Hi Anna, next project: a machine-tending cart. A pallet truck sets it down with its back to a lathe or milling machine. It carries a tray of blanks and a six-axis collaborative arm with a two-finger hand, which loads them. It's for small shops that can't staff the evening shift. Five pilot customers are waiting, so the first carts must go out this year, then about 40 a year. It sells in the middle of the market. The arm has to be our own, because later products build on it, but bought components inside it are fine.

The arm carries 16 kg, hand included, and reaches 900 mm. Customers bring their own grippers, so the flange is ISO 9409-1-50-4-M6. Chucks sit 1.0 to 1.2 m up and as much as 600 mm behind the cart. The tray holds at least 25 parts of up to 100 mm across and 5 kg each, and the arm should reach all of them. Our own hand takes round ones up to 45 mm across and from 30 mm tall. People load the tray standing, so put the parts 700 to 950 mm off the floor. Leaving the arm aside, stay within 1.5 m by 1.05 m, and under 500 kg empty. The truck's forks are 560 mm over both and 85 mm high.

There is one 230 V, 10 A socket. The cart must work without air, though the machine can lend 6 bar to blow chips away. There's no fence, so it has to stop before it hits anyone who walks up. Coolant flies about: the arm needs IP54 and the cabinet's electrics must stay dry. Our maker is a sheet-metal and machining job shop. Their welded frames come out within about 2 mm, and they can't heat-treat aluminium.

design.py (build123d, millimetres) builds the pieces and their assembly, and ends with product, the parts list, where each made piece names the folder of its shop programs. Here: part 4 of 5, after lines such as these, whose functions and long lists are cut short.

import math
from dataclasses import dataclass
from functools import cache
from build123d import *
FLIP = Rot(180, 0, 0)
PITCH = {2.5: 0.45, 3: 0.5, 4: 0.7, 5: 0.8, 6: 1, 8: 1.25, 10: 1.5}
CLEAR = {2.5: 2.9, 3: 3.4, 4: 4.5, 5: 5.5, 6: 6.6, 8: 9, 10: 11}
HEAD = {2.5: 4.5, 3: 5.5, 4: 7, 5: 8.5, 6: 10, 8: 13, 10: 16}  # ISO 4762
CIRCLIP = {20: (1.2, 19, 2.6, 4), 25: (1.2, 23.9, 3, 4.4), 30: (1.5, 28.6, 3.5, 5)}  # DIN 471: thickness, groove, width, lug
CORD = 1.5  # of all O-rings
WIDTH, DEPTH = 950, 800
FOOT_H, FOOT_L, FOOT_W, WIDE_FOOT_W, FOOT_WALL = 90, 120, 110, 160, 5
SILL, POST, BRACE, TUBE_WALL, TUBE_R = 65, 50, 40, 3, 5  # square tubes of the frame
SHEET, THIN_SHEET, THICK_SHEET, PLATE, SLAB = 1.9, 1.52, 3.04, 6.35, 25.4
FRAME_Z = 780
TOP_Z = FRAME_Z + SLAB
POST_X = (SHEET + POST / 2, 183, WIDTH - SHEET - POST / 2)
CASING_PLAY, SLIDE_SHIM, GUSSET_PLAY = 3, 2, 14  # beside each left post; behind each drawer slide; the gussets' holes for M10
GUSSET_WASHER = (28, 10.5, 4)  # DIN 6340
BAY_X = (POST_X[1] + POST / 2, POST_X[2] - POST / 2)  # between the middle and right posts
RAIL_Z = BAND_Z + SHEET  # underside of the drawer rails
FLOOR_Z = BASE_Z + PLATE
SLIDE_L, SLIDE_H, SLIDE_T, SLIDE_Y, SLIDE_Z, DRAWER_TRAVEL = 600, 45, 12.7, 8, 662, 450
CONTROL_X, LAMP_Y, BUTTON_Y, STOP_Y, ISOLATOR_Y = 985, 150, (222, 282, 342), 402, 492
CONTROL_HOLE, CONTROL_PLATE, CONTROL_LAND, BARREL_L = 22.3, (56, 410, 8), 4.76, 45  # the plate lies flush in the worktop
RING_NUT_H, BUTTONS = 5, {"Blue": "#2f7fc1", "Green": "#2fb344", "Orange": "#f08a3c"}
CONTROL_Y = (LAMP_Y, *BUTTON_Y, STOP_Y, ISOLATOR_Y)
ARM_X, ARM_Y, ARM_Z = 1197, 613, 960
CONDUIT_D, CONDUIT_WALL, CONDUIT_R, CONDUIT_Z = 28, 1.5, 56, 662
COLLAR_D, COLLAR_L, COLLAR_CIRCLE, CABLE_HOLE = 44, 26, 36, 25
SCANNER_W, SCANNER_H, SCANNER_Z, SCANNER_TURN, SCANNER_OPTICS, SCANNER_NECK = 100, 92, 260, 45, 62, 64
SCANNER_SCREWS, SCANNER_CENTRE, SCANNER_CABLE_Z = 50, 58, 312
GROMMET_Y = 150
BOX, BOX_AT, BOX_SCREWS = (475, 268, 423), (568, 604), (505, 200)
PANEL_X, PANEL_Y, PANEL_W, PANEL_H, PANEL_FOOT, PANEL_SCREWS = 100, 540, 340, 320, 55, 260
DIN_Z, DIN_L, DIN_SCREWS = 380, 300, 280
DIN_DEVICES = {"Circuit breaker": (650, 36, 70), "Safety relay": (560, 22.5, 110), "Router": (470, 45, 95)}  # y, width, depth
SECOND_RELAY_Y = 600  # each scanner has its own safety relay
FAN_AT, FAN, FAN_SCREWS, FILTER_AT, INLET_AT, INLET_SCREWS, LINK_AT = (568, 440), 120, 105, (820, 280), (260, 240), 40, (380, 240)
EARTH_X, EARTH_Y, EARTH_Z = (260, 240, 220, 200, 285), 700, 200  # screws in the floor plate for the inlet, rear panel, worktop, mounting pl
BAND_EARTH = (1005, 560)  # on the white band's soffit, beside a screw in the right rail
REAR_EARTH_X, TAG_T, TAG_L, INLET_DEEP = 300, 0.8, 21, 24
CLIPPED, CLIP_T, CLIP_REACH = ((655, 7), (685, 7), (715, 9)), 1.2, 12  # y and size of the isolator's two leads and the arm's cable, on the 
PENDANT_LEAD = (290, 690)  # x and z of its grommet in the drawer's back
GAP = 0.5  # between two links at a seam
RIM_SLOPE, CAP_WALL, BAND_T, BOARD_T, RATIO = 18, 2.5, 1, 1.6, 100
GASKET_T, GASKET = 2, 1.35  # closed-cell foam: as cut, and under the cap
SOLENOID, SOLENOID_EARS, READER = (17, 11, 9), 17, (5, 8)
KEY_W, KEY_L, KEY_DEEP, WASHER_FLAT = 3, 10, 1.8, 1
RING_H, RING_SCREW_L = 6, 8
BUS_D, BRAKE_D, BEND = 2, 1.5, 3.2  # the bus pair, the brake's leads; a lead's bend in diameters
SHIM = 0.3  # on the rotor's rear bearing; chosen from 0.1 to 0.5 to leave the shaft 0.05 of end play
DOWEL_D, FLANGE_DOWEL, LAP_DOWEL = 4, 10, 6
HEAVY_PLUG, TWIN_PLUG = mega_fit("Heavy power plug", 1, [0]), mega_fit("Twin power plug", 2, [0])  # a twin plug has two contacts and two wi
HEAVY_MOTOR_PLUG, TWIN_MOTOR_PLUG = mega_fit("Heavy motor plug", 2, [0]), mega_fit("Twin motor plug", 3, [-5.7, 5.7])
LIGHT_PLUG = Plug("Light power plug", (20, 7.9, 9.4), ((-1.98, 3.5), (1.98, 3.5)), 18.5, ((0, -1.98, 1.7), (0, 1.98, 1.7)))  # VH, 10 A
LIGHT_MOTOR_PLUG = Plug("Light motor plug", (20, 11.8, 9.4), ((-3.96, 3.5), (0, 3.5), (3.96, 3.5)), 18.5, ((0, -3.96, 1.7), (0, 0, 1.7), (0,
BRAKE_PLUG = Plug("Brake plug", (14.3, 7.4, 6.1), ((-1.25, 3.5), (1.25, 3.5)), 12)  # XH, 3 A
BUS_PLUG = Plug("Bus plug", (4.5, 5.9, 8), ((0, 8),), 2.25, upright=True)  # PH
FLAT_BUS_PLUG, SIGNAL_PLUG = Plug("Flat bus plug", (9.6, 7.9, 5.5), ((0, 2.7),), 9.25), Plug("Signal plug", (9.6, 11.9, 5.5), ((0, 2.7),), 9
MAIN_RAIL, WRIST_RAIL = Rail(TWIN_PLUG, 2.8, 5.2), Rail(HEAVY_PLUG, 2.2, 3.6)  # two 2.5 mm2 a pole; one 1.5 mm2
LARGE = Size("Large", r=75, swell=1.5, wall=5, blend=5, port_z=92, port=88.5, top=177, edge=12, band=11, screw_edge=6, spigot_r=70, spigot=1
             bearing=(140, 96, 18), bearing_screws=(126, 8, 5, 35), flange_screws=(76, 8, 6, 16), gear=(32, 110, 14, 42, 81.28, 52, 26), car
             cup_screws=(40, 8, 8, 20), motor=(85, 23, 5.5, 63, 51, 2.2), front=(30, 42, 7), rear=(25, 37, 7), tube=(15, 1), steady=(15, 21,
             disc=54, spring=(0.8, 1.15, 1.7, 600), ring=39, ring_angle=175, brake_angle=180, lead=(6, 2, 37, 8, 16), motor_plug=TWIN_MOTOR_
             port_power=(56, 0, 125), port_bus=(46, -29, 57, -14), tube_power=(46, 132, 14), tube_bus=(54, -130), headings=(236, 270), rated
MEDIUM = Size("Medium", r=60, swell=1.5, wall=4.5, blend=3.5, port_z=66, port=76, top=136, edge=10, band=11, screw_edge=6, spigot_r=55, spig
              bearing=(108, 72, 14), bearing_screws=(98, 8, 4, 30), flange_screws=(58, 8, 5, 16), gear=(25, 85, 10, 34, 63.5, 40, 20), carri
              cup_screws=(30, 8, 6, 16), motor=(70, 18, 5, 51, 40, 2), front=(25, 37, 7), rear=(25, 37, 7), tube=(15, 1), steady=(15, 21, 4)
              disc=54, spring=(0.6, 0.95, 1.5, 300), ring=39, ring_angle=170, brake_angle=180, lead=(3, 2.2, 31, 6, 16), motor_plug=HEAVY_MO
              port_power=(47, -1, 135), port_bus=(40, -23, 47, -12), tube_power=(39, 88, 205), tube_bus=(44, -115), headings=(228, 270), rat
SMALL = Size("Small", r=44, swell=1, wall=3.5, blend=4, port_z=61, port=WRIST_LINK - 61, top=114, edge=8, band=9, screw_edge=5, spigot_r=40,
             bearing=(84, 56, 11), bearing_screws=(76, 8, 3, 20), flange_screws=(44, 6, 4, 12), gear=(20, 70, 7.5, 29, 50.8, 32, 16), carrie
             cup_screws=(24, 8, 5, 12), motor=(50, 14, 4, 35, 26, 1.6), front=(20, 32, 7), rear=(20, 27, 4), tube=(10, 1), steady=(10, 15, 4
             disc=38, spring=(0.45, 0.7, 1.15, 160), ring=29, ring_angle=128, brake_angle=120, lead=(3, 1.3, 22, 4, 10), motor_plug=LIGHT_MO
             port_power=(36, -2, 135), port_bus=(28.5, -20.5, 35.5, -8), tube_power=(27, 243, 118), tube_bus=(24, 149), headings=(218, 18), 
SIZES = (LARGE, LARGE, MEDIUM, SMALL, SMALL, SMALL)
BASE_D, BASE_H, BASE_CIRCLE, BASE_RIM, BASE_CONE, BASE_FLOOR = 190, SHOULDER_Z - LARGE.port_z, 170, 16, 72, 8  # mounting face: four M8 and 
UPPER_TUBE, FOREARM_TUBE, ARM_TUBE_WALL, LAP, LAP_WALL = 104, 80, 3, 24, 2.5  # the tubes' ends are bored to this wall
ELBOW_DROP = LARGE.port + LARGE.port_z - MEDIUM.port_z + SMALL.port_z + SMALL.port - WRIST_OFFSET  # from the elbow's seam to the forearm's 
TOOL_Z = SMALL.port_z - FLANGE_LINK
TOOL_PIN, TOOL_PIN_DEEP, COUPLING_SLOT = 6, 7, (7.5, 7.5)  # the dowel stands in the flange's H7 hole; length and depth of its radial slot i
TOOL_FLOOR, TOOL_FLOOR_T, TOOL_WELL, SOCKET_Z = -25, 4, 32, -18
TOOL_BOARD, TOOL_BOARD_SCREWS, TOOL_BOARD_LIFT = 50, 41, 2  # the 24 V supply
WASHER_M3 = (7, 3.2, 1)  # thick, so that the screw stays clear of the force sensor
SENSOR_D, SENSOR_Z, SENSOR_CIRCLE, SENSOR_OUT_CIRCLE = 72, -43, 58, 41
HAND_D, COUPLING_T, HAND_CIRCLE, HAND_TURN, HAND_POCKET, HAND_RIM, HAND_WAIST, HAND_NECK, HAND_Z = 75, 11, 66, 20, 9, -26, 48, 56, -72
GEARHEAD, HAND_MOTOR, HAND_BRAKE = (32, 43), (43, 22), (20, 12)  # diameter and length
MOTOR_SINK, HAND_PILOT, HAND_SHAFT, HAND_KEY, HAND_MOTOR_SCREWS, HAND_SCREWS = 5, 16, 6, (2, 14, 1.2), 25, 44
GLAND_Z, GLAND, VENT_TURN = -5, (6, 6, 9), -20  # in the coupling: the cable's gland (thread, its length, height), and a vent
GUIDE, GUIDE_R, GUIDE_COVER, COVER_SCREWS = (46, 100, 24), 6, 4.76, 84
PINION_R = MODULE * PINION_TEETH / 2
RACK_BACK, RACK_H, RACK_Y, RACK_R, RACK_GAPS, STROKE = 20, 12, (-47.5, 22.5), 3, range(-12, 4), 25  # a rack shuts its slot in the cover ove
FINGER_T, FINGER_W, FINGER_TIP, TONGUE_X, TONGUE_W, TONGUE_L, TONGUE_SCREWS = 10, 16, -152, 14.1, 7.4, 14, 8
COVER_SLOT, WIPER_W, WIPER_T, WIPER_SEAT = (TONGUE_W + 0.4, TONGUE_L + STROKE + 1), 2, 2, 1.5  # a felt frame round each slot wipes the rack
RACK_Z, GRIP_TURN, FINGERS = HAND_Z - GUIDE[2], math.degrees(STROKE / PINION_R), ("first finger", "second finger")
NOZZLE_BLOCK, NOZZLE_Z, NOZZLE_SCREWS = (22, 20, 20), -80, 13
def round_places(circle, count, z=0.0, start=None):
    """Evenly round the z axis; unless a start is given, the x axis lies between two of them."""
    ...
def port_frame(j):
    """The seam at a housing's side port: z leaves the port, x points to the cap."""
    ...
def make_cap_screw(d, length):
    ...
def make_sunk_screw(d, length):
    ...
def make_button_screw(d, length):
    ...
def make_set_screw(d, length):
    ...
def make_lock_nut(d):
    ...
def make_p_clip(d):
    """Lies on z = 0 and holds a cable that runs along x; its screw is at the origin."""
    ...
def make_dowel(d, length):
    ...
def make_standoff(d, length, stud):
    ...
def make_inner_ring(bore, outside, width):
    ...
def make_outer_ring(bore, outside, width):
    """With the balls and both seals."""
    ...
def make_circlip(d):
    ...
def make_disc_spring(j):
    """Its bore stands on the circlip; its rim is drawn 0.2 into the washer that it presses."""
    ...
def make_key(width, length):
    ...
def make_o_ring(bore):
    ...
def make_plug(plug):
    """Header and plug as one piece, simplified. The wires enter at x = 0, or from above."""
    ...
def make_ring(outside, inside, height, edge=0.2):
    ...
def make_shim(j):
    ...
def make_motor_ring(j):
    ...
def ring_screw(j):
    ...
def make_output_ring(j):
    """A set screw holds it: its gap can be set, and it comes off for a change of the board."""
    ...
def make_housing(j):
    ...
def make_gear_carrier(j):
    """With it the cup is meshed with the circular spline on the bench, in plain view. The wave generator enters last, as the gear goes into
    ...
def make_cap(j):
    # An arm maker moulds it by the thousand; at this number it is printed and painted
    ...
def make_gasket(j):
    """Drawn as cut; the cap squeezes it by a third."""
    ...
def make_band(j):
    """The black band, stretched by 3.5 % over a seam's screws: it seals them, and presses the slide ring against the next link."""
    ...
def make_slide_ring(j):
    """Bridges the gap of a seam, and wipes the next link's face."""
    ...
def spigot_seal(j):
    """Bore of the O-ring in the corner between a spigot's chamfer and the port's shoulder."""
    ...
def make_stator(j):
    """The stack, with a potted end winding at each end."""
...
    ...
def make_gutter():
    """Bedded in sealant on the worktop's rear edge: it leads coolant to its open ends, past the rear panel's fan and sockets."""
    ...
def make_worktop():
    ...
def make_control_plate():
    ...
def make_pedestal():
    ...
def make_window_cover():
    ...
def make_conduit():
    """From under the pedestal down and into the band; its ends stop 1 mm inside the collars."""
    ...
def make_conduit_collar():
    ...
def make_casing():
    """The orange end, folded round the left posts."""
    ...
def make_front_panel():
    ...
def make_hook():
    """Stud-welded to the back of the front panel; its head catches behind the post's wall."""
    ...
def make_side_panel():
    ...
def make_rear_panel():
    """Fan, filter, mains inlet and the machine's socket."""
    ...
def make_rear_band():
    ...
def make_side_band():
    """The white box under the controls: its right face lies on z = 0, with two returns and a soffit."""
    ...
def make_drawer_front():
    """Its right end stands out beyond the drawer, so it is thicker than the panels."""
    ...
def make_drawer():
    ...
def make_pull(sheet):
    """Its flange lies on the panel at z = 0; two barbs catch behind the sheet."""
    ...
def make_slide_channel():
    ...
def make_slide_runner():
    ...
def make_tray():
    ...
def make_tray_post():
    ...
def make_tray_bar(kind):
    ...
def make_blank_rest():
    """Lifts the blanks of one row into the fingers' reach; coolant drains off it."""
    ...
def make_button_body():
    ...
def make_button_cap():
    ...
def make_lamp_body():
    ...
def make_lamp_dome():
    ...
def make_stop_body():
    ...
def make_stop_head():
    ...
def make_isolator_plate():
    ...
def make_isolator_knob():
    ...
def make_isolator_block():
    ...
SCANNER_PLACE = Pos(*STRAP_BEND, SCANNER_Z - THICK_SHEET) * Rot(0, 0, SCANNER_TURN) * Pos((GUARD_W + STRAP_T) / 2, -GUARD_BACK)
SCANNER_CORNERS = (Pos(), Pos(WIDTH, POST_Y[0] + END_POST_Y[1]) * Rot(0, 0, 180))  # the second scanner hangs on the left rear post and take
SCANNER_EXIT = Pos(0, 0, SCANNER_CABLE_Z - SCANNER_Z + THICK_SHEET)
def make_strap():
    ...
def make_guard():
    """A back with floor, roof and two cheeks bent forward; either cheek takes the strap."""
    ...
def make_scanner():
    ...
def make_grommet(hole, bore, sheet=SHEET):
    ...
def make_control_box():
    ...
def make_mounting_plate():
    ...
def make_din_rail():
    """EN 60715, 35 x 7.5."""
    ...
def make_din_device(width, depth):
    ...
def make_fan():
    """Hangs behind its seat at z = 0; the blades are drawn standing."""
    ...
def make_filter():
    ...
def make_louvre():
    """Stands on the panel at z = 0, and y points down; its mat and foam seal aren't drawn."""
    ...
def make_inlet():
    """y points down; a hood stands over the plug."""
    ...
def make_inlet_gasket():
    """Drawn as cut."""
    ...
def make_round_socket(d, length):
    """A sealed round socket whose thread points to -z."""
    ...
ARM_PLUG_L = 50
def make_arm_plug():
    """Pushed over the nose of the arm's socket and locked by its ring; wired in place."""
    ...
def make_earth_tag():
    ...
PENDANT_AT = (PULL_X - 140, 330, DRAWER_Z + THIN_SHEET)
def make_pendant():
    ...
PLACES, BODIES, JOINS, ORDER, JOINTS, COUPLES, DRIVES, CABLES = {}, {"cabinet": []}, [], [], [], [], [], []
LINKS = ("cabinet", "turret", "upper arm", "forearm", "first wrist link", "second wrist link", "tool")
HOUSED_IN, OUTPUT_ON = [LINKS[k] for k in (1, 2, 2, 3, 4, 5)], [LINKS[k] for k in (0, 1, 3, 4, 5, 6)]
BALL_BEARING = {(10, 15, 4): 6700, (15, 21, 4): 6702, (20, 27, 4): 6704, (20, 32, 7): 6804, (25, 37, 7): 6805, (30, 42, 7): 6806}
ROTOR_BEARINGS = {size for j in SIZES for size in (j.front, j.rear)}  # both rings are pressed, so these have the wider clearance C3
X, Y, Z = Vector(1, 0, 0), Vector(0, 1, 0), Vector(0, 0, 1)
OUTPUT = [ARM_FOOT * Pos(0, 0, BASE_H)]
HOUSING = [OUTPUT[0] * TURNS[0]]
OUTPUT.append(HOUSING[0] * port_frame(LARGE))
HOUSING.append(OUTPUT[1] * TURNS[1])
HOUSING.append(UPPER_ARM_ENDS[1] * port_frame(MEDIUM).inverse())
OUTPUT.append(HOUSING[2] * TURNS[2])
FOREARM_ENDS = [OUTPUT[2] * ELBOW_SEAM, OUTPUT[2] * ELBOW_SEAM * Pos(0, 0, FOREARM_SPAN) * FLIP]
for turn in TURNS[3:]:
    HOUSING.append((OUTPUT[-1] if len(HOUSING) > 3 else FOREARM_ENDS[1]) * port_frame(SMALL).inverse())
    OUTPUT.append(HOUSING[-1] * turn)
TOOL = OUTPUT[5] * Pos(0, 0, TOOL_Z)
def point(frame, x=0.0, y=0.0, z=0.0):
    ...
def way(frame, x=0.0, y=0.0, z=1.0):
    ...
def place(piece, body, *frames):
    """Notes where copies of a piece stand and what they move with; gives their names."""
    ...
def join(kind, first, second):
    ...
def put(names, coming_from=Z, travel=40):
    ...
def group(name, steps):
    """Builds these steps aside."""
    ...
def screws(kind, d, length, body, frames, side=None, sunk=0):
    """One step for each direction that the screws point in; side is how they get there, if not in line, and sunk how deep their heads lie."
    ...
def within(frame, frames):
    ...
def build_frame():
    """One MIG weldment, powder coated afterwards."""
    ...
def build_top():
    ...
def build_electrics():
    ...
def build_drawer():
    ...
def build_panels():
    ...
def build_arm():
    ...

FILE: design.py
def build_tool_flange():
    at, down = OUTPUT[5], -way(OUTPUT[5])
    flange = group("tool flange", [put(place("Tool flange", "tool", at)), put(place("Dowel 6x14", "tool", TOOL * tool_pin(TOOL_PIN_DEEP) * FLIP), down),
                                   {"put": place(f"O-ring {TOOL_SEAL}", "tool", at * Pos(0, 0, TOOL_SEAL_Z)), "in_place": "opened"}])
    board = place("Tool board", "tool", at * Pos(0, 0, TOOL_BOARD_Z))
    headers = [place(plug.name, "tool", at * Pos(0, 0, TOOL_BOARD_Z + BOARD_T) * mouth)[0] for plug, mouth in TOOL_PLUGS.values()]
    join("solder", board, headers)
    return [put(place("Tool housing", "tool", at)), put(place("Force sensor", "tool", at), down), *screws("Cap", 4, 10, "tool", within(at, round_places(SENSOR_CIRCLE, 4, TOOL_FLOOR))),
            put(flange, down), *screws("Cap", 3, 12, "tool", [at * each * FLIP for each in round_places(SENSOR_OUT_CIRCLE, 8, TOOL_Z + 6)]),
            put(place("Tool socket", "tool", at * SOCKET_PLACE), way(at * SOCKET_PLACE)), put(place("Board spacer", "tool", *within(at, tool_board_screws(TOOL_FLOOR))), -down),
            put(group("tool board", [put(board), put(headers, -down)]), -down), put(place("Washer M3", "tool", *within(at, tool_board_screws(TOOL_BOARD_Z + BOARD_T))), -down),
            *screws("Cap", 3, 8, "tool", within(at, tool_board_screws(TOOL_BOARD_Z + BOARD_T + WASHER_M3[2])))]


def build_hand():
    down, sides = -way(TOOL), (TOOL, TOOL * Rot(0, 0, 180))
    coupling = group("coupling", [put(place("Hand coupling", "tool", TOOL)), *[put(place(name, "tool", TOOL * at), way(TOOL * at)) for name, at in (("Cable gland", GLAND_PLACE), ("Vent plug", VENT_PLACE))]])
    motor, shaft, pinion = place("Hand motor", "tool", TOOL), place("Hand motor shaft", "pinion", TOOL), place("Pinion", "pinion", TOOL)
    racks = [place("Rack", body, at)[0] for body, at in zip(FINGERS, sides)]
    key = place("Pinion key", "pinion", TOOL * HAND_KEY_PLACE)
    drive = group("hand drive", [put(place("Hand body", "tool", TOOL)), put(motor + shaft, -down, 100), put(place("Hand gasket", "tool", TOOL * Pos(0, 0, -COUPLING_T - GASKET)), -down)])
    cover_z = RACK_Z - GUIDE_COVER
    cover, wipers = place("Guide cover", "tool", TOOL * Pos(0, 0, cover_z)), place("Rack wiper", "tool", *[at * Pos(TONGUE_X, 0, RACK_Z - WIPER_SEAT) for at in sides])
    guide, stoppers = place("Rack guide", "tool", TOOL), place("Grease plug", "tool", *within(TOOL, GREASE_PLACES))
    join("glue", cover, wipers)
    join("press", guide, stoppers)
    steps = [put(coupling, down), *screws("Sealing", 6, 14, "tool", within(TOOL, tool_bolts(6.5 - COUPLING_T))),
             put(drive, down), *screws("Cap", 4, 20, "tool", [TOOL * at * FLIP for at in round_places(HAND_CIRCLE, 4, HAND_RIM + 3, HAND_TURN)]),
             put(place(f"O-ring {GEARHEAD[0]}", "tool", TOOL * Pos(0, 0, HAND_Z + 1)), down),
             put(key, way(TOOL * HAND_KEY_PLACE), 10), put(pinion, down), *screws("Set", 3, 3, "pinion", [TOOL * PINION_SCREW]), put(guide, down),
             *screws("Cap", 3, 12, "tool", [TOOL * Pos(0, s * HAND_MOTOR_SCREWS / 2, HAND_Z - 11) * FLIP for s in (-1, 1)]),
             put(racks, down), put(group("guide cover", [put(cover), put(wipers, -down)]), down),
             *screws("Countersunk", 4, 35, "tool", within(TOOL, cover_screws(HAND_SCREWS, cover_z))), *screws("Countersunk", 4, 10, "tool", within(TOOL, cover_screws(COVER_SCREWS, cover_z))),
             *[put([stopper], way(TOOL * at), 10) for stopper, at in zip(stoppers, GREASE_PLACES)]]
    for body, at, rack in zip(FINGERS, sides, racks):
        root = at * Pos(0, FINGER_Y, RACK_Z)
        finger, pads = place("Finger", body, root), place("Finger pad", body, *within(root, pad_places()))
        join("glue", finger, pads)
        steps += [put(group(body, [put(finger), put(pads, way(at, 0, 1, 0), 10)]), down), *screws("Cap", 3, 25, body, within(at, tongue_screws(RACK_Z + FINGER_HEAD[1])))]
        JOINTS.append({"name": body, "type": "slide", "on": "tool", "moves": body, "at": point(at, TONGUE_X, TONGUE_Y, RACK_Z), "axis": way(at, 0, 1, 0), "range": [0, STROKE]})
        COUPLES.append({"follows": body, "drive": "grip", "ratio": math.radians(PINION_R), "between": [rack, *pinion]})
    JOINTS.append({"name": "grip", "type": "hinge", "on": "tool", "moves": "pinion", "at": point(TOOL, z=PINION_Z), "axis": -down, "range": [0, GRIP_TURN]})
    DRIVES.append({"joint": "grip", "by": motor + shaft, "rated": 4.5, "peak": 5, "speed": 480, "brake": True})  # after the racks' friction 210 N a finger, 235 at peak; 120 mm/s between them
    aside = way(TOOL, 1, 0, 0)
    blower = group("blower", [put(place("Nozzle block", "tool", TOOL)), put(place("Air fitting", "tool", TOOL * NOZZLE_IN), -down), put(place("Air nozzle", "tool", TOOL * NOZZLE_OUT), aside)])
    return [*steps, put(blower, aside), *screws("Cap", 3, 30, "tool", within(TOOL, nozzle_screws(GUIDE[0] / 2 + NOZZLE_BLOCK[0]))),
            put(place("Hand plug", "tool", OUTPUT[5] * SOCKET_PLACE), -aside)]


def cable(d, colour, corners, radius=None):
    """A cable along straight runs between (body, point) corners, each rounded to the radius, by default 4 d, or less where its runs are short."""
    points = [Vector(p) for _, p in corners]
    runs = [b - a for a, b in zip(points, points[1:])]
    turns = [0, *[math.tan(math.radians(a.get_angle(b)) / 2) for a, b in zip(runs, runs[1:])], 0]
    through = [[corners[0][0], points[0], runs[0].normalized()]]
    for k in range(1, len(runs)):
        before, after = runs[k - 1].normalized(), runs[k].normalized()
        if turns[k] < 0.1:
            through.append([corners[k][0], points[k], (before + after).normalized()])
            continue
        leg = turns[k] * min(radius or 4 * d, 0.97 * runs[k - 1].length / (turns[k - 1] + turns[k]), 0.97 * runs[k].length / (turns[k] + turns[k + 1]))
        through += [[corners[k][0], points[k] - before * leg, before], [corners[k][0], points[k] + after * leg, after]]
    CABLES.append({"d": d, "finish": f"{colour} plastic", "through": [*through, [corners[-1][0], points[-1], runs[-1].normalized()]]})


def plug_run(j, role, core, d, rising=False):
    """Where a wire enters a plug, and the corner at which it turns up or down; wires that lie over each other turn one after the other."""
    plug, mouth = plugs(j)[role]
    (y, z), mouth = plug.wires[core], Pos(0, 0, j.face_z) * mouth
    if plug.upright:
        return [point(mouth, plug.pins, y, z), point(mouth, plug.pins, y, z + plug_reach(d))]
    later = (core < len(plug.wires) / 2) == rising
    return [point(mouth, 0, y, z), point(mouth, -plug_reach(d) - later * (d + 0.3), y, z)]


def port_lead(k, core):
    """From a plug on the board, down past the motor and out through the side port."""
    j, rail = SIZES[k], SIZES[k].rails[0]
    spots = plug_run(j, "port power", core, rail.wire) if core < rail.bus else plug_run(j, "port bus", 0, BUS_D)
    if core == rail.bus:
        spots.append(Vector(*j.port_bus[2:], spots[-1].Z))
    out = point(port_frame(j), *rail.lanes[core] + Z * 5)
    spots += [Vector(spots[-1].X, out.Y, out.Z), out]
    return [(HOUSED_IN[k], point(HOUSING[k], *spot)) for spot in spots]


def tube_lead(k, core):
    """From a plug on the board, over the cable plate and into the cable tube, where it twists."""
    j, rail = SIZES[k], SIZES[k].rails[1]
    top = min(j.guard_z + THIN_SHEET + 2.6 * rail.wire, j.top - CAP_WALL - rail.wire)
    spots = plug_run(j, "tube power", core, rail.wire, True) if core < rail.bus else plug_run(j, "tube bus", 0, BUS_D)[:1]
    _, angle, heading = j.tube_power
    side = math.copysign(1, math.sin(math.radians(heading - angle)))
    lean = -side * 12 * (j is SMALL and core < rail.bus)  # under the low cap the wires rise aslant, which keeps their bends wide
    inside = point(Rot(0, 0, angle + 180 + side * 360 * (core + 1) / (rail.bus + 1)), rail.circle / 2)
    spots += [point(Rot(0, 0, lean), spots[-1].X, spots[-1].Y, top), inside + Z * top, inside + Z * (j.board_z - 8)]
    return [(HOUSED_IN[k], point(HOUSING[k], *spot)) for spot in spots]


def tool_plug_entry(role, wire=0):
    plug, mouth = TOOL_PLUGS[role]
    return point(Pos(0, 0, TOOL_BOARD_Z + BOARD_T) * mouth, 0, *plug.wires[wire])


def lay_arm_cables():
    on_tool = lambda *spots: [("tool", point(OUTPUT[5], *spot)) for spot in spots]
    for core, (colour, d, lane) in enumerate(zip(("red", "red", "black", "black", "white"), MAIN_RAIL.sizes, MAIN_RAIL.lanes)):
        socket = [("cabinet", point(OUTPUT[0], *lane + Z * z)) for z in (BASE_FLOOR - BASE_H, -BASE_H / 2)]
        for start, end in ((socket, tube_lead(0, core)), (port_lead(0, core), tube_lead(1, core)), (port_lead(1, core), port_lead(2, core))):
            cable(d, colour, start + end[::-1], BEND * d)
    for core, (colour, d, lane, loop) in enumerate(zip(("red", "black", "white"), WRIST_RAIL.sizes, WRIST_RAIL.lanes, (22.5, 25, 27.5))):
        elbow = [(LINKS[3], point(OUTPUT[2], *lane + Z * z)) for z in (-GAP - MEDIUM.spigot - 5, lane.X - ELBOW_DROP)] + [(LINKS[3], point(FOREARM_ENDS[0], -lane.X, lane.Y, 0))]
        entry = tool_plug_entry("power", 1 - core) if core < WRIST_RAIL.bus else tool_plug_entry("bus")
        tool = on_tool(entry, (loop, entry.Y, entry.Z), (loop, 11.8 - loop, entry.Z), lane + Z * entry.Z, lane + Z * (SLEEVE_Z + LEAD_SLEEVE[1]))
        for start, end in ((tube_lead(2, core) + elbow, port_lead(3, core)), (tube_lead(3, core), port_lead(4, core)), (tube_lead(4, core), port_lead(5, core)), (tube_lead(5, core), tool)):
            cable(d, colour, start + end[::-1], BEND * d)
    for j, at, case in zip(SIZES, HOUSING, HOUSED_IN):
        leads = (("motor", lead_place(j), j.lead[1], j.lead_circle, (("brown", "black", "grey") * 2)[:j.lead[0]], j.stack_z + j.motor[1] + j.motor[2]),
                 ("brake", brake_lead_place(j), BRAKE_D, 1.16 * BRAKE_D, ("yellow", "yellow"), j.plate_z + SOLENOID[2]))
        for role, rise, d, circle, colours, start in leads:
            plug, mouth = plugs(j)[role]
            bundle = within(Pos(rise.position) * Location((0, 0, 0), mouth.orientation), round_places(circle, len(colours), 0, -90 + 30 * (role == "motor")))
            for colour, (y, z), lead in zip(colours, plug.wires, bundle[:3] + bundle[:2:-1]):
                spots = (point(lead, z=start), point(lead, z=j.face_z + z), point(mouth, 0, y, j.face_z + z))
                cable(d, colour, [(case, point(at, *spot)) for spot in spots], BEND * d)
    sensor, socket = tool_plug_entry("sensor"), tool_plug_entry("socket")
    cable(2, "grey", on_tool((*SENSOR_LEAD, SENSOR_TOP), (*SENSOR_LEAD, sensor.Z), sensor), BEND * 2)
    cable(2, "grey", on_tool(socket, (9 - SMALL.r, 0, SOCKET_Z)))
    bend = (-SMALL.r - 11.5, 0, GLAND_Z)
    cable(3, "black", [("tool", point(TOOL, *spot)) for spot in ((*bend[:2], SOCKET_Z - 32 - TOOL_Z), bend, (-HAND_BRAKE[0] / 2, 0, GLAND_Z))], 9)


def lay_cabinet_cables():
    fixed = lambda *spots: [("cabinet", spot) for spot in spots]
    lid, left, back, terminal = FLOOR_Z + BOX[2], BOX_AT[0] - BOX[0] / 2, BOX_AT[1] + BOX[1] / 2, PANEL_X + 27
    breaker, relay, router = (y for y, _, _ in DIN_DEVICES.values())
    over, under, switch = DIN_Z + 45, DIN_Z - 45, TOP_Z - 50
    (home, low), (feed, _), (arm, high) = ((y, RAIL_Z + POST + CLIP_T + d / 2) for y, d in CLIPPED)
    cable(9, "black", fixed((760, arm, lid), (760, arm, high), (1020, arm, high), (1020, ARM_Y, CONDUIT_Z), (1060, ARM_Y, CONDUIT_Z), (ARM_X, ARM_Y, CONDUIT_Z), (ARM_X, ARM_Y, ARM_Z - ARM_PLUG_L)), CONDUIT_R)
    for k, y in enumerate(CONTROL_Y[-2::-1]):
        x, z = 680 + 10 * k, 736 - 6 * k
        cable(5, "grey", fixed((x, 670, lid), (x, 670, z), (CONTROL_X, 670, z), (CONTROL_X, y, z), (CONTROL_X, y, TOP_Z - BARREL_L)))
    (x, z), right, left_pole = INLET_AT, CONTROL_X + 14, CONTROL_X - 14
    cable(7, "black", fixed((x, DEPTH - INLET_DEEP, z), (x, 720, z), (x, 720, low), (400, 720, low), (600, feed, low), (880, feed, low), (right, feed, low), (right, ISOLATOR_Y, low), (right, ISOLATOR_Y, switch)))
    cable(7, "black", fixed((left_pole, ISOLATOR_Y, switch), (left_pole, ISOLATOR_Y, low), (left_pole, home, low), (870, home, low), (800, home, 728), (240, home, 728), (240, breaker, 520),
                            (terminal, breaker, 520), (terminal, breaker, over)))
    cable(7, "black", fixed((terminal, breaker, under), (terminal, breaker, 290), (left, breaker, 290)))
    end, rise, lying = EARTH_Y + TAG_L, EARTH_Y + TAG_L + 17, 2.5
    earths = ([(x + 8, DEPTH - INLET_DEEP, z), (x + 8, rise, z)],
              [(REAR_EARTH_X - TAG_L, DEPTH - SHEET - lying, EARTH_Z), (EARTH_X[1], DEPTH - SHEET - lying, EARTH_Z), (EARTH_X[1], rise, EARTH_Z)],
              [(EARTH_X[2], end, FRAME_Z - lying), (EARTH_X[2], rise, FRAME_Z - lying)],
              [(PANEL_X + SHEET + lying, end - 10, EARTH_Z), (PANEL_X + SHEET + lying, rise, EARTH_Z), (EARTH_X[3], rise, EARTH_Z)],
              [(left - lying, end, EARTH_Z), (left - lying, rise, EARTH_Z), (EARTH_X[4], rise, EARTH_Z)])
    for x, run in zip(EARTH_X, earths):
        cable(3, "green", fixed(*run, (x, rise, FLOOR_Z + lying), (x, end, FLOOR_Z + lying)))
    (x, y), drop = BAND_EARTH, POST_X[2] + TAG_L + 14
    cable(3, "green", fixed((POST_X[2] + TAG_L, y, RAIL_Z + POST + lying), (drop, y, RAIL_Z + POST + lying), (drop, y, RAIL_Z + lying), (x - TAG_L, y, RAIL_Z + lying)))
    start, bend = point(SCANNER_PLACE * SCANNER_EXIT, y=SCANNER_W / 2 - SCANNER_CENTRE), point(SCANNER_PLACE * SCANNER_EXIT, y=15)
    cable(6, "black", fixed(start, bend, (bend.X, GROMMET_Y, bend.Z), (280, GROMMET_Y, bend.Z), (250, relay, 290), (terminal, relay, 290), (terminal, relay, under)))
    cable(6, "yellow", fixed((terminal, relay, over), (terminal, relay, 470), (left, relay, 470)))
    start, bend, entry = [point(SCANNER_CORNERS[1], *spot) for spot in (start, bend, (bend.X, GROMMET_Y, bend.Z))]  # the second scanner's lead goes over the mounting plate
    cable(6, "black", fixed(start, bend, entry, (50, entry.Y, entry.Z), (50, SECOND_RELAY_Y, 510), (terminal, SECOND_RELAY_Y, 510), (terminal, SECOND_RELAY_Y, over)))
    cable(6, "yellow", fixed((terminal, SECOND_RELAY_Y, under), (terminal, SECOND_RELAY_Y, 290), (left, SECOND_RELAY_Y, 290)))
    cable(6, "blue", fixed((terminal, router, over), (terminal, router, 500), (250, router, 500), (290, 520, 500), (left, 520, 500)))
    cable(3, "black", fixed((FAN_AT[0], DEPTH - SHEET - 25, FAN_AT[1]), (FAN_AT[0], back, FAN_AT[1])))
    cable(7, "grey", fixed((LINK_AT[0], DEPTH - 10, LINK_AT[1]), (LINK_AT[0], back, LINK_AT[1])))
    (x, wall), z = PENDANT_LEAD, PENDANT_AT[2] + 20  # the pendant's lead hangs from the drawer's back, as long shut as open
    cable(6, "black", [("drawer", spot) for spot in ((x, PENDANT_AT[1] + 115.5, z), (x, 560, z), (x, 600, wall), (x, 670, wall), (x, 670, 610))]
          + fixed((x, 670 - DRAWER_TRAVEL / 2, 280), (x, 670 - DRAWER_TRAVEL / 2, 200), (x, 520, 200), (left, 520, 200)))


def copies(piece, part):
    return [at * part for at in PLACES[piece]]


def made(material, finish):
    return {"material": material, "finish": finish}


def bought(name, material, finish, grams, *threads):
    return {"bought": name, "material": material, "finish": finish, "grams": grams, **({"threads": list(threads)} if threads else {})}


def thread(male, d, pitch, start, end):
    """Along the piece's own z."""
    return {"male": male, "d": d, "pitch": pitch, "from": (0, 0, start), "to": (0, 0, end)}


def tapped_holes(rings):
    return [{"male": False, "d": d, "pitch": PITCH[d], "from": at.position, "to": point(at, z=-depth)} for d, places, depth in rings for at in places]


def joint_pieces(j, gear_grams, motor, motor_grams, bearing_grams, ring_grams):
    gear = f"strain wave reducer, cup component set {j.gear[0]}, {RATIO} to 1"
    motor = f"frameless brushless motor {j.motor[0]} x {j.motor[1]}, 48 V, {motor}"
    bearing = f"sealed crossed roller bearing with bolt holes, {j.bearing[0]} x {j.bearing[2]}"
    pieces = {"housing": made(CAST, GREY), "cap": made("resin", BLUE), "cap gasket": made("foam", "black rubber"), "seam band": made(RUBBER, "black rubber"), "slide ring": made("PTFE", "black plastic"),
              "rotor shaft": made("steel C45", "steel"), "rear flange": made(ALLOY, "aluminium"), "output flange": made("aluminium 7075-T6", "aluminium"),
              "cable tube": made("stainless steel 304", "stainless steel"), "cable plate": made("aluminium 5052-H32", "aluminium"), "drive board": made("FR4", "green plastic"), "collar": made(ALLOY, "aluminium"),
              "gear carrier": made(ALLOY, "aluminium"),
              "circular spline": bought(gear, "ductile iron", "blackened steel", gear_grams[0]), "flexspline": bought(gear, "alloy steel 42CrMo4", "steel", gear_grams[1]),
              "wave generator": bought(gear, "bearing steel 100Cr6", "steel", gear_grams[2]),
              "brake spring": {**bought(f"disc spring {j.thrust:g} x {j.rear[0] + 0.4:g} x {j.spring[0]}, {j.spring[2]} high when free, {j.spring[3]} N at {j.spring[1]}", "spring steel",
                                        "blackened spring steel", round(j.spring[0] * j.rear[0] ** 2 / 175, 1)), "flexible": True},
              "stator": bought(motor, "electrical steel and copper", "copper", motor_grams[0]), "rotor": bought(motor, "steel and magnets", "nickel", motor_grams[1]),
              "output bearing outer ring": bought(bearing, "bearing steel 100Cr6", "steel", bearing_grams[0]),
              "output bearing inner ring": bought(bearing, "bearing steel 100Cr6", "steel", bearing_grams[1], *tapped_holes(inner_ring_threads(j))),
              "motor encoder ring": bought(f"incremental magnetic encoder ring {j.ring} x {j.rear[0]} x {j.shaft_top - j.clamp_z:.1f}", "stainless steel 430", "blackened steel", ring_grams[0]),
              "output encoder ring": bought(f"absolute magnetic encoder ring {j.ring} x {j.tube[0]} x {RING_H}, 19 bit", "stainless steel 430", "blackened steel", ring_grams[1],
                                            *tapped_holes([(3, [ring_screw(j)], (j.ring - j.tube[0]) / 2)]))}
    return {f"{j.name} {piece}": entry for piece, entry in pieces.items()}


def standoff(d, length, stud):
    return bought(f"male-female hexagon standoff M{d} x {length} + {stud}, {HEAD[d]:g} across flats", "stainless steel 303", "stainless steel", round(0.0062 * HEAD[d] ** 2 * length, 1),
                  thread(True, d, PITCH[d], 0, -stud), thread(False, d, PITCH[d], length, length - 2 * d - 1))


if __name__ == "__main__":
    build_frame()
    build_electrics()
    stops = build_drawer()
    build_top()
    build_panels()
    build_arm()
    lay_arm_cables()
    lay_cabinet_cables()

    assembly = Compound(children=[
        *copies("Long sill", make_sill(WIDTH)),  # Long sill
        *copies("Short sill", make_sill(DEPTH)),  # Short sill
        *copies("Joist", make_strut(SILL, DEPTH - 2 * SILL)),  # Joist
        *copies("Foot", make_foot(FOOT_W, True)),  # Foot
        *copies("Wide foot", make_foot(WIDE_FOOT_W)),  # Wide foot
        *copies("Fender", make_fender()),  # Fender
        *copies("Floor plate", make_floor()),  # Floor plate
        *copies("Post", make_post()),  # Post
        *copies("Scanner post", make_post(True)),  # Scanner post
        *copies("Gusset", make_gusset()),  # Gusset
        *copies("Left rail", make_rail(1)),  # Left rail
        *copies("Right rail", make_rail(-1)),  # Right rail
        *copies("End brace", make_strut(BRACE, END_BRACE_L)),  # End brace
        *copies("Rear brace", make_strut(BRACE, BAY_X[1] - BAY_X[0])),  # Rear brace
        *copies("DIN rail", make_din_rail()),  # DIN rail
        *copies("Circuit breaker", make_din_device(*DIN_DEVICES["Circuit breaker"][1:])),  # Circuit breaker
        *copies("Safety relay", make_din_device(*DIN_DEVICES["Safety relay"][1:])),  # Safety relay
        *copies("Router", make_din_device(*DIN_DEVICES["Router"][1:])),  # Router
        *copies("Mounting plate", make_mounting_plate()),  # Mounting plate
        *copies("Lock nut M4", make_lock_nut(4)),  # Lock nut M4
        *copies("Earth tag", make_earth_tag()),  # Earth tag
        *copies("Lock nut M5", make_lock_nut(5)),  # Lock nut M5
        *copies("P-clip 7", make_p_clip(7)),  # P-clip 7
        *copies("P-clip 9", make_p_clip(9)),  # P-clip 9
        *copies("Control box", make_control_box()),  # Control box
        *copies("Slide shim", make_ring(20, CLEAR[4], SLIDE_SHIM, 0)),  # Slide shim
        *copies("Slide channel", make_slide_channel()),  # Slide channel
        *copies("Slide runner", make_slide_runner()),  # Slide runner
        *copies("Drawer", make_drawer()),  # Drawer
        *copies("Drawer front", make_drawer_front()),  # Drawer front
        *copies("Drawer pull", make_pull(THICK_SHEET)),  # Drawer pull
        *copies("Teach pendant", make_pendant()),  # Teach pendant
        *copies("Grommet 25", make_grommet(CABLE_HOLE, 19)),  # Grommet 25
        *copies("Worktop", make_worktop()),  # Worktop
        *copies("Control plate", make_control_plate()),  # Control plate
        *copies("Wide washer M10", make_ring(*GUSSET_WASHER)),  # Wide washer M10
        *copies("Stop legend disc", make_ring(60, CONTROL_HOLE, 1)),  # Stop legend disc
        *copies("Lamp body", make_lamp_body()),  # Lamp body
        *copies("Lamp dome", make_lamp_dome()),  # Lamp dome
        *copies("Stop button body", make_stop_body()),  # Stop button body
        *copies("Stop button head", make_stop_head()),  # Stop button head
        *copies("Isolator plate", make_isolator_plate()),  # Isolator plate
        *copies("Isolator knob", make_isolator_knob()),  # Isolator knob
        *copies("Blue button body", make_button_body()),  # Blue button body
        *copies("Blue button cap", make_button_cap()),  # Blue button cap
        *copies("Green button body", make_button_body()),  # Green button body
        *copies("Green button cap", make_button_cap()),  # Green button cap
        *copies("Orange button body", make_button_body()),  # Orange button body
        *copies("Orange button cap", make_button_cap()),  # Orange button cap
        *copies("Ring nut M22", make_ring(28, 22, RING_NUT_H)),  # Ring nut M22
        *copies("Isolator switch block", make_isolator_block()),  # Isolator switch block
        *copies("Conduit", make_conduit()),  # Conduit
        *copies("Conduit collar", make_conduit_collar()),  # Conduit collar
        *copies("Side band", make_side_band()),  # Side band
        *copies("Pedestal", make_pedestal()),  # Pedestal
        *copies("Dowel 8x20", make_dowel(8, 20)),  # Dowel 8x20
        *copies("Blank rest", make_blank_rest()),  # Blank rest
        *copies("Tray post", make_tray_post()),  # Tray post
        *copies("Tray spacer", make_tray_post()),  # Tray spacer
        *copies("Long tray bar", make_tray_bar("long")),  # Long tray bar
        *copies("Side tray bar", make_tray_bar("side")),  # Side tray bar
        *copies("Short tray bar", make_tray_bar("short")),  # Short tray bar
        *copies("Tray", make_tray()),  # Tray
        *copies("Rear panel", make_rear_panel()),  # Rear panel
        *copies("Fan", make_fan()),  # Fan
        *copies("Air filter", make_filter()),  # Air filter
        *copies("Louvre", make_louvre()),  # Louvre
        *copies("Inlet gasket", make_inlet_gasket()),  # Inlet gasket
        *copies("Mains inlet", make_inlet()),  # Mains inlet
        *copies("Lock nut M3", make_lock_nut(3)),  # Lock nut M3
        *copies("Machine socket", make_round_socket(16, 10)),  # Machine socket
        *copies("Ring nut M16", make_ring(22, 16, RING_NUT_H)),  # Ring nut M16
        *copies("Front panel", make_front_panel()),  # Front panel
        *copies("Panel hook", make_hook()),  # Panel hook
        *copies("Panel pull", make_pull(SHEET)),  # Panel pull
        *copies("Casing", make_casing()),  # Casing
        *copies("Rear band", make_rear_band()),  # Rear band
        *copies("Gutter", make_gutter()),  # Gutter
        *copies("Side panel", make_side_panel()),  # Side panel
        *copies("Grommet 12", make_grommet(12, 6)),  # Grommet 12
        *copies("Scanner strap", make_strap()),  # Scanner strap
        *copies("Scanner guard", make_guard()),  # Scanner guard
        *copies("Safety scanner", make_scanner()),  # Safety scanner
        *copies("Arm base", make_arm_base()),  # Arm base
        *copies("Arm socket", make_round_socket(20, BASE_FLOOR)),  # Arm socket
        *copies("Arm plug", make_arm_plug()),  # Arm plug
        *copies("Pedestal cover", make_window_cover()),  # Pedestal cover
        *copies("Large housing", make_housing(LARGE)),  # Large housing
        *copies("Large stator", make_stator(LARGE)),  # Large stator
        *copies("Large rotor shaft", make_rotor_shaft(LARGE)),  # Large rotor shaft
        *copies("Large rotor", make_rotor(LARGE)),  # Large rotor
        *copies("Large rear flange", make_rear_flange(LARGE)),  # Large rear flange
        *copies("Bearing 6806 outer ring", make_outer_ring(*LARGE.front)),  # Bearing 6806 outer ring
        *copies("Bearing 6806 inner ring", make_inner_ring(*LARGE.front)),  # Bearing 6806 inner ring
        *copies("Bearing 6805 outer ring", make_outer_ring(*LARGE.rear)),  # Bearing 6805 outer ring
        *copies("Bearing 6805 inner ring", make_inner_ring(*LARGE.rear)),  # Bearing 6805 inner ring
        *copies("Bearing 6702 outer ring", make_outer_ring(*LARGE.steady)),  # Bearing 6702 outer ring
        *copies("Bearing 6702 inner ring", make_inner_ring(*LARGE.steady)),  # Bearing 6702 inner ring
        *copies("Shim 25", make_shim(LARGE)),  # Shim 25
        *copies("Lead grommet 8", make_lead_grommet(LARGE)),  # Lead grommet 8
        *copies("Standoff M4x15 long stud", make_standoff(4, 15, 12)),  # Standoff M4x15 long stud
        *copies("Parallel key", make_key(KEY_W, KEY_L)),  # Parallel key
        *copies("Large wave generator", make_wave_generator(LARGE)),  # Large wave generator
        *copies("Large circular spline", make_circular_spline(LARGE)),  # Large circular spline
        *copies("Large flexspline", make_flexspline(LARGE)),  # Large flexspline
        *copies("Large gear carrier", make_gear_carrier(LARGE)),  # Large gear carrier
        *copies("Large output bearing outer ring", make_bearing_outer(LARGE)),  # Large output bearing outer ring
        *copies("Large output bearing inner ring", make_bearing_inner(LARGE)),  # Large output bearing inner ring
        *copies("Large output flange", make_output_flange(LARGE)),  # Large output flange
        *copies("Large cable tube", make_cable_tube(LARGE)),  # Large cable tube
        *copies("O-ring 19", make_o_ring(19)),  # O-ring 19

        *copies("Dowel 4x10", make_dowel(DOWEL_D, FLANGE_DOWEL)),  # Dowel 4x10
        *copies("Circlip 30", make_circlip(30)),  # Circlip 30
        *copies("Brake solenoid", make_solenoid()),  # Brake solenoid
        *copies("Brake pin", make_brake_pin()),  # Brake pin
        *copies("Large motor encoder ring", make_motor_ring(LARGE)),  # Large motor encoder ring
        *copies("Large output encoder ring", make_output_ring(LARGE)),  # Large output encoder ring
        *copies("Large drive board", make_board(LARGE)),  # Large drive board
        *copies("Encoder reader", make_reader()),  # Encoder reader
        *copies("Twin power plug", make_plug(TWIN_PLUG)),  # Twin power plug
        *copies("Twin motor plug", make_plug(TWIN_MOTOR_PLUG)),  # Twin motor plug
        *copies("Heavy power plug", make_plug(HEAVY_PLUG)),  # Heavy power plug
        *copies("Heavy motor plug", make_plug(HEAVY_MOTOR_PLUG)),  # Heavy motor plug
        *copies("Light power plug", make_plug(LIGHT_PLUG)),  # Light power plug
        *copies("Light motor plug", make_plug(LIGHT_MOTOR_PLUG)),  # Light motor plug
        *copies("Brake plug", make_plug(BRAKE_PLUG)),  # Brake plug
        *copies("Bus plug", make_plug(BUS_PLUG)),  # Bus plug
        *copies("Large brake spring", make_disc_spring(LARGE)),  # Large brake spring
        *copies("Thrust washer 25", make_thrust_washer(LARGE)),  # Thrust washer 25
        *copies("Brake disc 54", make_brake_disc(LARGE)),  # Brake disc 54
        *copies("Circlip 25", make_circlip(25)),  # Circlip 25
        *copies("Standoff M4x25", make_standoff(4, 25, 8)),  # Standoff M4x25
        *copies("Nylon-tipped set screw", make_set_screw(3, RING_SCREW_L)),  # Nylon-tipped set screw
        *copies("Large cable plate", make_cable_plate(LARGE)),  # Large cable plate
        *copies("Large cap gasket", make_gasket(LARGE)),  # Large cap gasket
        *copies("Large cap", make_cap(LARGE)),  # Large cap
        *copies("Large seam band", make_band(LARGE)),  # Large seam band
        *copies("Large slide ring", make_slide_ring(LARGE)),  # Large slide ring
        *copies("O-ring 137", make_o_ring(spigot_seal(LARGE))),  # O-ring 137
        *copies("Upper arm tube", make_arm_tube(UPPER_TUBE, UPPER_TUBE_L)),  # Upper arm tube
        *copies("Large collar", make_collar(LARGE)),  # Large collar
        *copies("Medium collar", make_collar(MEDIUM)),  # Medium collar
        *copies("Dowel 4x6", make_dowel(DOWEL_D, LAP_DOWEL)),  # Dowel 4x6
        *copies("Medium housing", make_housing(MEDIUM)),  # Medium housing
        *copies("Medium stator", make_stator(MEDIUM)),  # Medium stator
        *copies("Medium rotor shaft", make_rotor_shaft(MEDIUM)),  # Medium rotor shaft
        *copies("Medium rotor", make_rotor(MEDIUM)),  # Medium rotor
        *copies("Medium rear flange", make_rear_flange(MEDIUM)),  # Medium rear flange
        *copies("Lead grommet 6", make_lead_grommet(MEDIUM)),  # Lead grommet 6
        *copies("Medium wave generator", make_wave_generator(MEDIUM)),  # Medium wave generator
        *copies("Medium circular spline", make_circular_spline(MEDIUM)),  # Medium circular spline
        *copies("Medium flexspline", make_flexspline(MEDIUM)),  # Medium flexspline
        *copies("Medium gear carrier", make_gear_carrier(MEDIUM)),  # Medium gear carrier
        *copies("Medium output bearing outer ring", make_bearing_outer(MEDIUM)),  # Medium output bearing outer ring
        *copies("Medium output bearing inner ring", make_bearing_inner(MEDIUM)),  # Medium output bearing inner ring
        *copies("Medium output flange", make_output_flange(MEDIUM)),  # Medium output flange
        *copies("Medium cable tube", make_cable_tube(MEDIUM)),  # Medium cable tube
        *copies("Medium motor encoder ring", make_motor_ring(MEDIUM)),  # Medium motor encoder ring
        *copies("Medium output encoder ring", make_output_ring(MEDIUM)),  # Medium output encoder ring
        *copies("Medium drive board", make_board(MEDIUM)),  # Medium drive board
        *copies("Medium brake spring", make_disc_spring(MEDIUM)),  # Medium brake spring
        *copies("Standoff M4x18", make_standoff(4, 18, 8)),  # Standoff M4x18
        *copies("Medium cable plate", make_cable_plate(MEDIUM)),  # Medium cable plate
        *copies("Medium cap gasket", make_gasket(MEDIUM)),  # Medium cap gasket
        *copies("Medium cap", make_cap(MEDIUM)),  # Medium cap
        *copies("Medium seam band", make_band(MEDIUM)),  # Medium seam band
        *copies("Medium slide ring", make_slide_ring(MEDIUM)),  # Medium slide ring
        *copies("O-ring 107", make_o_ring(spigot_seal(MEDIUM))),  # O-ring 107
        *copies("Elbow", make_elbow()),  # Elbow
        *copies("Forearm tube", make_arm_tube(FOREARM_TUBE, FOREARM_TUBE_L)),  # Forearm tube
        *copies("Small collar", make_collar(SMALL)),  # Small collar
        *copies("Small seam band", make_band(SMALL)),  # Small seam band
        *copies("Small slide ring", make_slide_ring(SMALL)),  # Small slide ring
        *copies("O-ring 77", make_o_ring(spigot_seal(SMALL))),  # O-ring 77
        *copies("Small housing", make_housing(SMALL)),  # Small housing
        *copies("Small stator", make_stator(SMALL)),  # Small stator
        *copies("Small rotor shaft", make_rotor_shaft(SMALL)),  # Small rotor shaft
        *copies("Small rotor", make_rotor(SMALL)),  # Small rotor
        *copies("Small rear flange", make_rear_flange(SMALL)),  # Small rear flange
        *copies("Bearing 6804 outer ring", make_outer_ring(*SMALL.front)),  # Bearing 6804 outer ring
        *copies("Bearing 6804 inner ring", make_inner_ring(*SMALL.front)),  # Bearing 6804 inner ring
        *copies("Bearing 6704 outer ring", make_outer_ring(*SMALL.rear)),  # Bearing 6704 outer ring
        *copies("Bearing 6704 inner ring", make_inner_ring(*SMALL.rear)),  # Bearing 6704 inner ring
        *copies("Bearing 6700 outer ring", make_outer_ring(*SMALL.steady)),  # Bearing 6700 outer ring
        *copies("Bearing 6700 inner ring", make_inner_ring(*SMALL.steady)),  # Bearing 6700 inner ring
        *copies("Shim 20", make_shim(SMALL)),  # Shim 20
        *copies("Lead grommet 4", make_lead_grommet(SMALL)),  # Lead grommet 4
        *copies("Standoff M3x12 long stud", make_standoff(3, 12, 8)),  # Standoff M3x12 long stud
        *copies("Small wave generator", make_wave_generator(SMALL)),  # Small wave generator
        *copies("Small circular spline", make_circular_spline(SMALL)),  # Small circular spline
        *copies("Small flexspline", make_flexspline(SMALL)),  # Small flexspline
        *copies("Small gear carrier", make_gear_carrier(SMALL)),  # Small gear carrier
        *copies("Small output bearing outer ring", make_bearing_outer(SMALL)),  # Small output bearing outer ring
        *copies("Small output bearing inner ring", make_bearing_inner(SMALL)),  # Small output bearing inner ring
        *copies("Small output flange", make_output_flange(SMALL)),  # Small output flange
        *copies("Small cable tube", make_cable_tube(SMALL)),  # Small cable tube
        *copies("O-ring 14", make_o_ring(14)),  # O-ring 14
        *copies("Circlip 20", make_circlip(20)),  # Circlip 20
        *copies("Small motor encoder ring", make_motor_ring(SMALL)),  # Small motor encoder ring
        *copies("Small output encoder ring", make_output_ring(SMALL)),  # Small output encoder ring
        *copies("Small drive board", make_board(SMALL)),  # Small drive board
        *copies("Small brake spring", make_disc_spring(SMALL)),  # Small brake spring
        *copies("Thrust washer 20", make_thrust_washer(SMALL)),  # Thrust washer 20
        *copies("Brake disc 38", make_brake_disc(SMALL)),  # Brake disc 38
        *copies("Standoff M3x16", make_standoff(3, 16, 6)),  # Standoff M3x16
        *copies("Small cable plate", make_cable_plate(SMALL)),  # Small cable plate
        *copies("Small cap gasket", make_gasket(SMALL)),  # Small cap gasket
        *copies("Small cap", make_cap(SMALL)),  # Small cap
        *copies("Tool housing", make_tool_housing()),  # Tool housing
        *copies("Force sensor", make_sensor()),  # Force sensor
        *copies("Tool flange", make_tool_flange()),  # Tool flange
        *copies("Tool socket", make_tool_socket()),  # Tool socket
        *copies("O-ring 75", make_o_ring(TOOL_SEAL)),  # O-ring 75
        *copies("Lead sleeve", make_lead_sleeve()),  # Lead sleeve
        *copies("Tool board", make_tool_board()),  # Tool board
        *copies("Flat bus plug", make_plug(FLAT_BUS_PLUG)),  # Flat bus plug
        *copies("Signal plug", make_plug(SIGNAL_PLUG)),  # Signal plug
        *copies("Washer M3", make_ring(*WASHER_M3, 0)),  # Washer M3
        *copies("Board spacer", make_ring(6, CLEAR[3], TOOL_BOARD_LIFT)),  # Board spacer
        *copies("Hand coupling", make_coupling()),  # Hand coupling
        *copies("Dowel 6x14", make_dowel(TOOL_PIN, 14)),  # Dowel 6x14
        *copies("Cable gland", make_gland()),  # Cable gland
        *copies("Vent plug", make_vent()),  # Vent plug
        *copies("Grease plug", make_grease_plug()),  # Grease plug
        *copies("Hand gasket", make_hand_gasket()),  # Hand gasket
        *copies("O-ring 32", make_o_ring(GEARHEAD[0])),  # O-ring 32
        *copies("Hand motor", make_hand_motor()),  # Hand motor
        *copies("Hand motor shaft", make_hand_shaft()),  # Hand motor shaft
        *copies("Pinion", make_pinion()),  # Pinion
        *copies("Pinion key", make_key(*HAND_KEY[:2])),  # Pinion key
        *copies("Rack", make_rack()),  # Rack
        *copies("Rack guide", make_guide()),  # Rack guide
        *copies("Hand body", make_hand_body()),  # Hand body
        *copies("Guide cover", make_guide_cover()),  # Guide cover
        *copies("Rack wiper", make_wiper()),  # Rack wiper
        *copies("Finger", make_finger()),  # Finger
        *copies("Finger pad", make_pad()),  # Finger pad
        *copies("Nozzle block", make_nozzle_block()),  # Nozzle block
        *copies("Air fitting", make_air_fitting()),  # Air fitting
        *copies("Air nozzle", make_nozzle()),  # Air nozzle
        *copies("Hand plug", make_tool_plug()),  # Hand plug
        *copies("Button screw M3x12", make_button_screw(3, 12)),  # Button screw M3x12
        *copies("Button screw M4x10", make_button_screw(4, 10)),  # Button screw M4x10
        *copies("Button screw M4x12", make_button_screw(4, 12)),  # Button screw M4x12
        *copies("Button screw M4x8", make_button_screw(4, 8)),  # Button screw M4x8
        *copies("Button screw M5x10", make_button_screw(5, 10)),  # Button screw M5x10
        *copies("Button screw M5x12", make_button_screw(5, 12)),  # Button screw M5x12
        *copies("Button screw M5x6", make_button_screw(5, 6)),  # Button screw M5x6
        *copies("Button screw M5x8", make_button_screw(5, 8)),  # Button screw M5x8
        *copies("Cap screw M10x25", make_cap_screw(10, 25)),  # Cap screw M10x25
        *copies("Cap screw M2.5x5", make_cap_screw(2.5, 5)),  # Cap screw M2.5x5
        *copies("Cap screw M3x12", make_cap_screw(3, 12)),  # Cap screw M3x12
        *copies("Cap screw M3x16", make_cap_screw(3, 16)),  # Cap screw M3x16
        *copies("Cap screw M3x20", make_cap_screw(3, 20)),  # Cap screw M3x20
        *copies("Cap screw M3x25", make_cap_screw(3, 25)),  # Cap screw M3x25
        *copies("Cap screw M3x30", make_cap_screw(3, 30)),  # Cap screw M3x30
        *copies("Cap screw M3x8", make_cap_screw(3, 8)),  # Cap screw M3x8
        *copies("Cap screw M4x10", make_cap_screw(4, 10)),  # Cap screw M4x10
        *copies("Cap screw M4x12", make_cap_screw(4, 12)),  # Cap screw M4x12
        *copies("Cap screw M4x16", make_cap_screw(4, 16)),  # Cap screw M4x16
        *copies("Cap screw M4x20", make_cap_screw(4, 20)),  # Cap screw M4x20
        *copies("Cap screw M4x30", make_cap_screw(4, 30)),  # Cap screw M4x30
        *copies("Cap screw M4x35", make_cap_screw(4, 35)),  # Cap screw M4x35
        *copies("Cap screw M5x16", make_cap_screw(5, 16)),  # Cap screw M5x16
        *copies("Cap screw M5x12", make_cap_screw(5, 12)),  # Cap screw M5x12
        *copies("Cap screw M5x20", make_cap_screw(5, 20)),  # Cap screw M5x20
        *copies("Cap screw M5x25", make_cap_screw(5, 25)),  # Cap screw M5x25
        *copies("Cap screw M5x35", make_cap_screw(5, 35)),  # Cap screw M5x35
        *copies("Cap screw M6x16", make_cap_screw(6, 16)),  # Cap screw M6x16
        *copies("Cap screw M8x20", make_cap_screw(8, 20)),  # Cap screw M8x20
        *copies("Cap screw M8x30", make_cap_screw(8, 30)),  # Cap screw M8x30
        *copies("Countersunk screw M10x45", make_sunk_screw(10, 45)),  # Countersunk screw M10x45
        *copies("Countersunk screw M3x8", make_sunk_screw(3, 8)),  # Countersunk screw M3x8
        *copies("Countersunk screw M4x10", make_sunk_screw(4, 10)),  # Countersunk screw M4x10
        *copies("Countersunk screw M4x35", make_sunk_screw(4, 35)),  # Countersunk screw M4x35
        *copies("Countersunk screw M5x25", make_sunk_screw(5, 25)),  # Countersunk screw M5x25
        *copies("Countersunk screw M5x35", make_sunk_screw(5, 35)),  # Countersunk screw M5x35
        *copies("Sealing screw M3x8", make_cap_screw(3, 8)),  # Sealing screw M3x8
        *copies("Sealing screw M4x10", make_cap_screw(4, 10)),  # Sealing screw M4x10
        *copies("Sealing screw M6x14", make_cap_screw(6, 14)),  # Sealing screw M6x14
        *copies("Set screw M3x3", make_set_screw(3, 3)),  # Set screw M3x3
    ])

    STEEL, STRONG_STEEL, SHEET_STEEL, ALLOY, CAST, RUBBER = "mild steel S235", "structural steel S355", "steel DC01", "aluminium 6061-T6", "aluminium A356", "rubber NBR"
    # The shop can't age A356: the castings' threads and seam screws are sized for the metal as cast
    BLACK, WHITE, LIGHT, GREY, BLUE = "#1b1b1c paint", "#f1efea paint", "#c4c3bf paint", "#7d7b79 paint", "#7fc4e4 paint"
    SCREWS = {"Cap": "ISO4762", "Button": "ISO7380", "Countersunk": "ISO10642", "Set": "ISO4026"}
    M22 = thread(True, 22, 1, 0, -14)
    LAMP, STOP, ISOLATOR = "LED dome lamp 54, 24 V 2 W, 22 mm mount", "emergency stop button 40, two NC contacts 24 V 6 A, 22 mm mount", "rotary isolator, two poles 230 V 20 A, 22 mm mount"
    SLIDE, SOLENOID_UNIT = f"ball bearing drawer slide {SLIDE_H} x {SLIDE_L}, {DRAWER_TRAVEL} travel, with hold-in detent", "brake solenoid with pin and return spring, 48 V 3 W"
    HAND_DRIVE = "flat brushless motor 43, 24 V 40 W, with driver, brake and planetary gearhead 32, keyed shaft with IP67 lip seal, 4.5 N m at 60 rpm, 5 peak"
    pieces = {
        **dict.fromkeys(("Long sill", "Short sill", "Joist", "Foot", "Wide foot", "Post", "Scanner post", "Left rail", "Right rail", "End brace", "Rear brace", "Gusset", "Floor plate", "Fender",
                         "Worktop", "Control plate", "Conduit", "Conduit collar"), made(STEEL, BLACK)),
        "Scanner strap": made(STRONG_STEEL, BLACK), "Scanner guard": made(STRONG_STEEL, BLACK), "Drawer front": made(STRONG_STEEL, WHITE),
        **dict.fromkeys(("Front panel", "Side panel", "Rear panel"), made(SHEET_STEEL, LIGHT)),
        **dict.fromkeys(("Side band", "Rear band", "Drawer"), made(SHEET_STEEL, WHITE)),
        "Gutter": made(SHEET_STEEL, BLACK), "Hand gasket": made("foam", "black rubber"), "Inlet gasket": made("foam", "black rubber"), "Rack wiper": made("felt", "grey felt"),
        "Casing": made(SHEET_STEEL, "#f25a0c paint"), "Mounting plate": made("galvanised steel DX51D", "zinc steel"), "Pedestal": made(ALLOY, WHITE),
        "Pedestal cover": made(SHEET_STEEL, WHITE), "Panel hook": made(STEEL, LIGHT), "Finger pad": made(RUBBER, "black rubber"), "Tool board": made("FR4", "green plastic"),
        **dict.fromkeys(("Tray", "Tray post", "Arm base", "Upper arm tube", "Forearm tube", "Tool housing", "Tool flange", "Finger", "Nozzle block"), made(ALLOY, "aluminium")),
        **dict.fromkeys(("Long tray bar", "Side tray bar", "Short tray bar", "Blank rest", "Hand coupling", "Hand body", "Rack guide", "Guide cover"), made(ALLOY, "black anodised")),
        "Tray spacer": {"folder": "tray_post", **made(ALLOY, "black anodised")},
        "Elbow": made(CAST, GREY), "Pinion": made("steel C45", "blackened steel"), "Rack": made("steel C45", "blackened steel"),
        **{f"Brake disc {j.disc}": made("spring steel", "blackened steel") for j in (LARGE, SMALL)},
        **{f"Thrust washer {j.rear[0]}": made("phosphor bronze", "bronze") for j in (LARGE, SMALL)},
        **joint_pieces(LARGE, (445, 178, 267), "2.4 N m, 13 A, wound for 2000 rpm", (461, 191), (1020, 880), (30, 46)),
        **joint_pieces(MEDIUM, (210, 84, 126), "1.25 N m, 10.3 A, wound for 3000 rpm", (271, 113), (490, 360), (31, 46)),
        **joint_pieces(SMALL, (130, 56, 84), "0.42 N m, 4.4 A, 3800 rpm", (112, 49), (260, 180), (8, 26)),
        **{name: {"bought": f"{SCREWS[name.split()[0]]} {name.split()[2]}"} for name in PLACES if name.split()[0] in SCREWS and " screw M" in name},
        **{f"Sealing screw M{d}x{2 * d + 2}": bought(f"self-sealing socket cap screw M{d}x{2 * d + 2}, with an O-ring in its head", "stainless steel 304", "stainless steel", d ** 3 / 36,
                                                    thread(True, d, PITCH[d], 0, -2 * d - 2)) for d in (3, 4, 6)},
        **{f"Bearing {n} {ring} ring": bought(f"sealed ball bearing {n}, {d} x {outside} x {width}" + (", clearance C3" if (d, outside, width) in ROTOR_BEARINGS else ""),
                                              "bearing steel 100Cr6", "steel", round(share * (outside ** 2 - d ** 2) * width / 235, 1))
           for (d, outside, width), n in BALL_BEARING.items() for ring, share in (("outer", 0.65), ("inner", 0.35))},
        **{name: {"bought": f"ISO2338 {name.split()[1]}"} for name in PLACES if name.startswith("Dowel")},
        **{name: {"bought": f"ORING {name.split()[1]}x{CORD}"} for name in PLACES if name.startswith("O-ring")},
        **{f"Circlip {d}": {**bought(f"shaft circlip DIN 471 {d} x {t}, groove {groove} x {t + 0.1:.1f}", "spring steel", "blackened spring steel", round(d * d / 300, 1)), "flexible": True}
           for d, (t, groove, _, _) in CIRCLIP.items()},
        **{plug.name: bought(f"keyed latching header and crimp plug, {text}", "PA6", "white plastic", grams) for plug, text, grams in (
            (TWIN_PLUG, "Mega-Fit, side entry, 4 poles, 23 A each, second keying", 10), (TWIN_MOTOR_PLUG, "Mega-Fit, side entry, 6 poles, 23 A each", 14),
            (FLAT_BUS_PLUG, "JST PH, side entry, surface mount, 2 poles, 2 A", 0.4), (SIGNAL_PLUG, "JST PH, side entry, surface mount, 4 poles, 2 A", 0.6),
            (HEAVY_PLUG, "Mega-Fit, side entry, 2 poles, 23 A", 6), (HEAVY_MOTOR_PLUG, "Mega-Fit, side entry, 4 poles, 23 A", 10), (LIGHT_PLUG, "JST VH, side entry, 2 poles, 10 A", 1.4),
            (LIGHT_MOTOR_PLUG, "JST VH, side entry, 3 poles, 10 A", 2), (BRAKE_PLUG, "JST XH, side entry, 2 poles, 3 A", 0.6), (BUS_PLUG, "JST PH, top entry, 2 poles, 2 A", 0.25))},
        **{f"Standoff M{j.posts[2]}x{j.posts[3]} long stud": standoff(j.posts[2], j.posts[3], 4 * j.posts[2] - 4) for j in (LARGE, SMALL)},
        **{f"Standoff M{j.posts[2]}x{j.posts[4]}": standoff(j.posts[2], j.posts[4], 2 * j.posts[2]) for j in (LARGE, MEDIUM, SMALL)},
        **{f"Shim {j.rear[0]}": bought(f"bearing shim for a {j.rear[0]} mm shaft, {SHIM} thick", "spring steel", "steel", round(j.rear[0] / 120, 2)) for j in (LARGE, SMALL)},
        "Nylon-tipped set screw": bought(f"nylon-tipped set screw M3x{RING_SCREW_L}", "steel, 45H", "blackened steel", 0.3, thread(True, 3, 0.5, 0, -RING_SCREW_L)),  # screw and insert drawn as one
        **{f"Lead grommet {j.lead_hole}": bought(f"slit silicone cable bush for a {j.lead_hole} mm hole", "silicone", "black rubber", round(j.lead_hole / 40, 2)) for j in (LARGE, MEDIUM, SMALL)},
        "Parallel key": bought(f"parallel key DIN6885 A {KEY_W} x {KEY_W} x {KEY_L}", "steel C45", "steel", 0.7),
        "Pinion key": bought(f"parallel key DIN6885 A {HAND_KEY[0]} x {HAND_KEY[0]} x {HAND_KEY[1]}", "steel C45", "steel", 0.4),
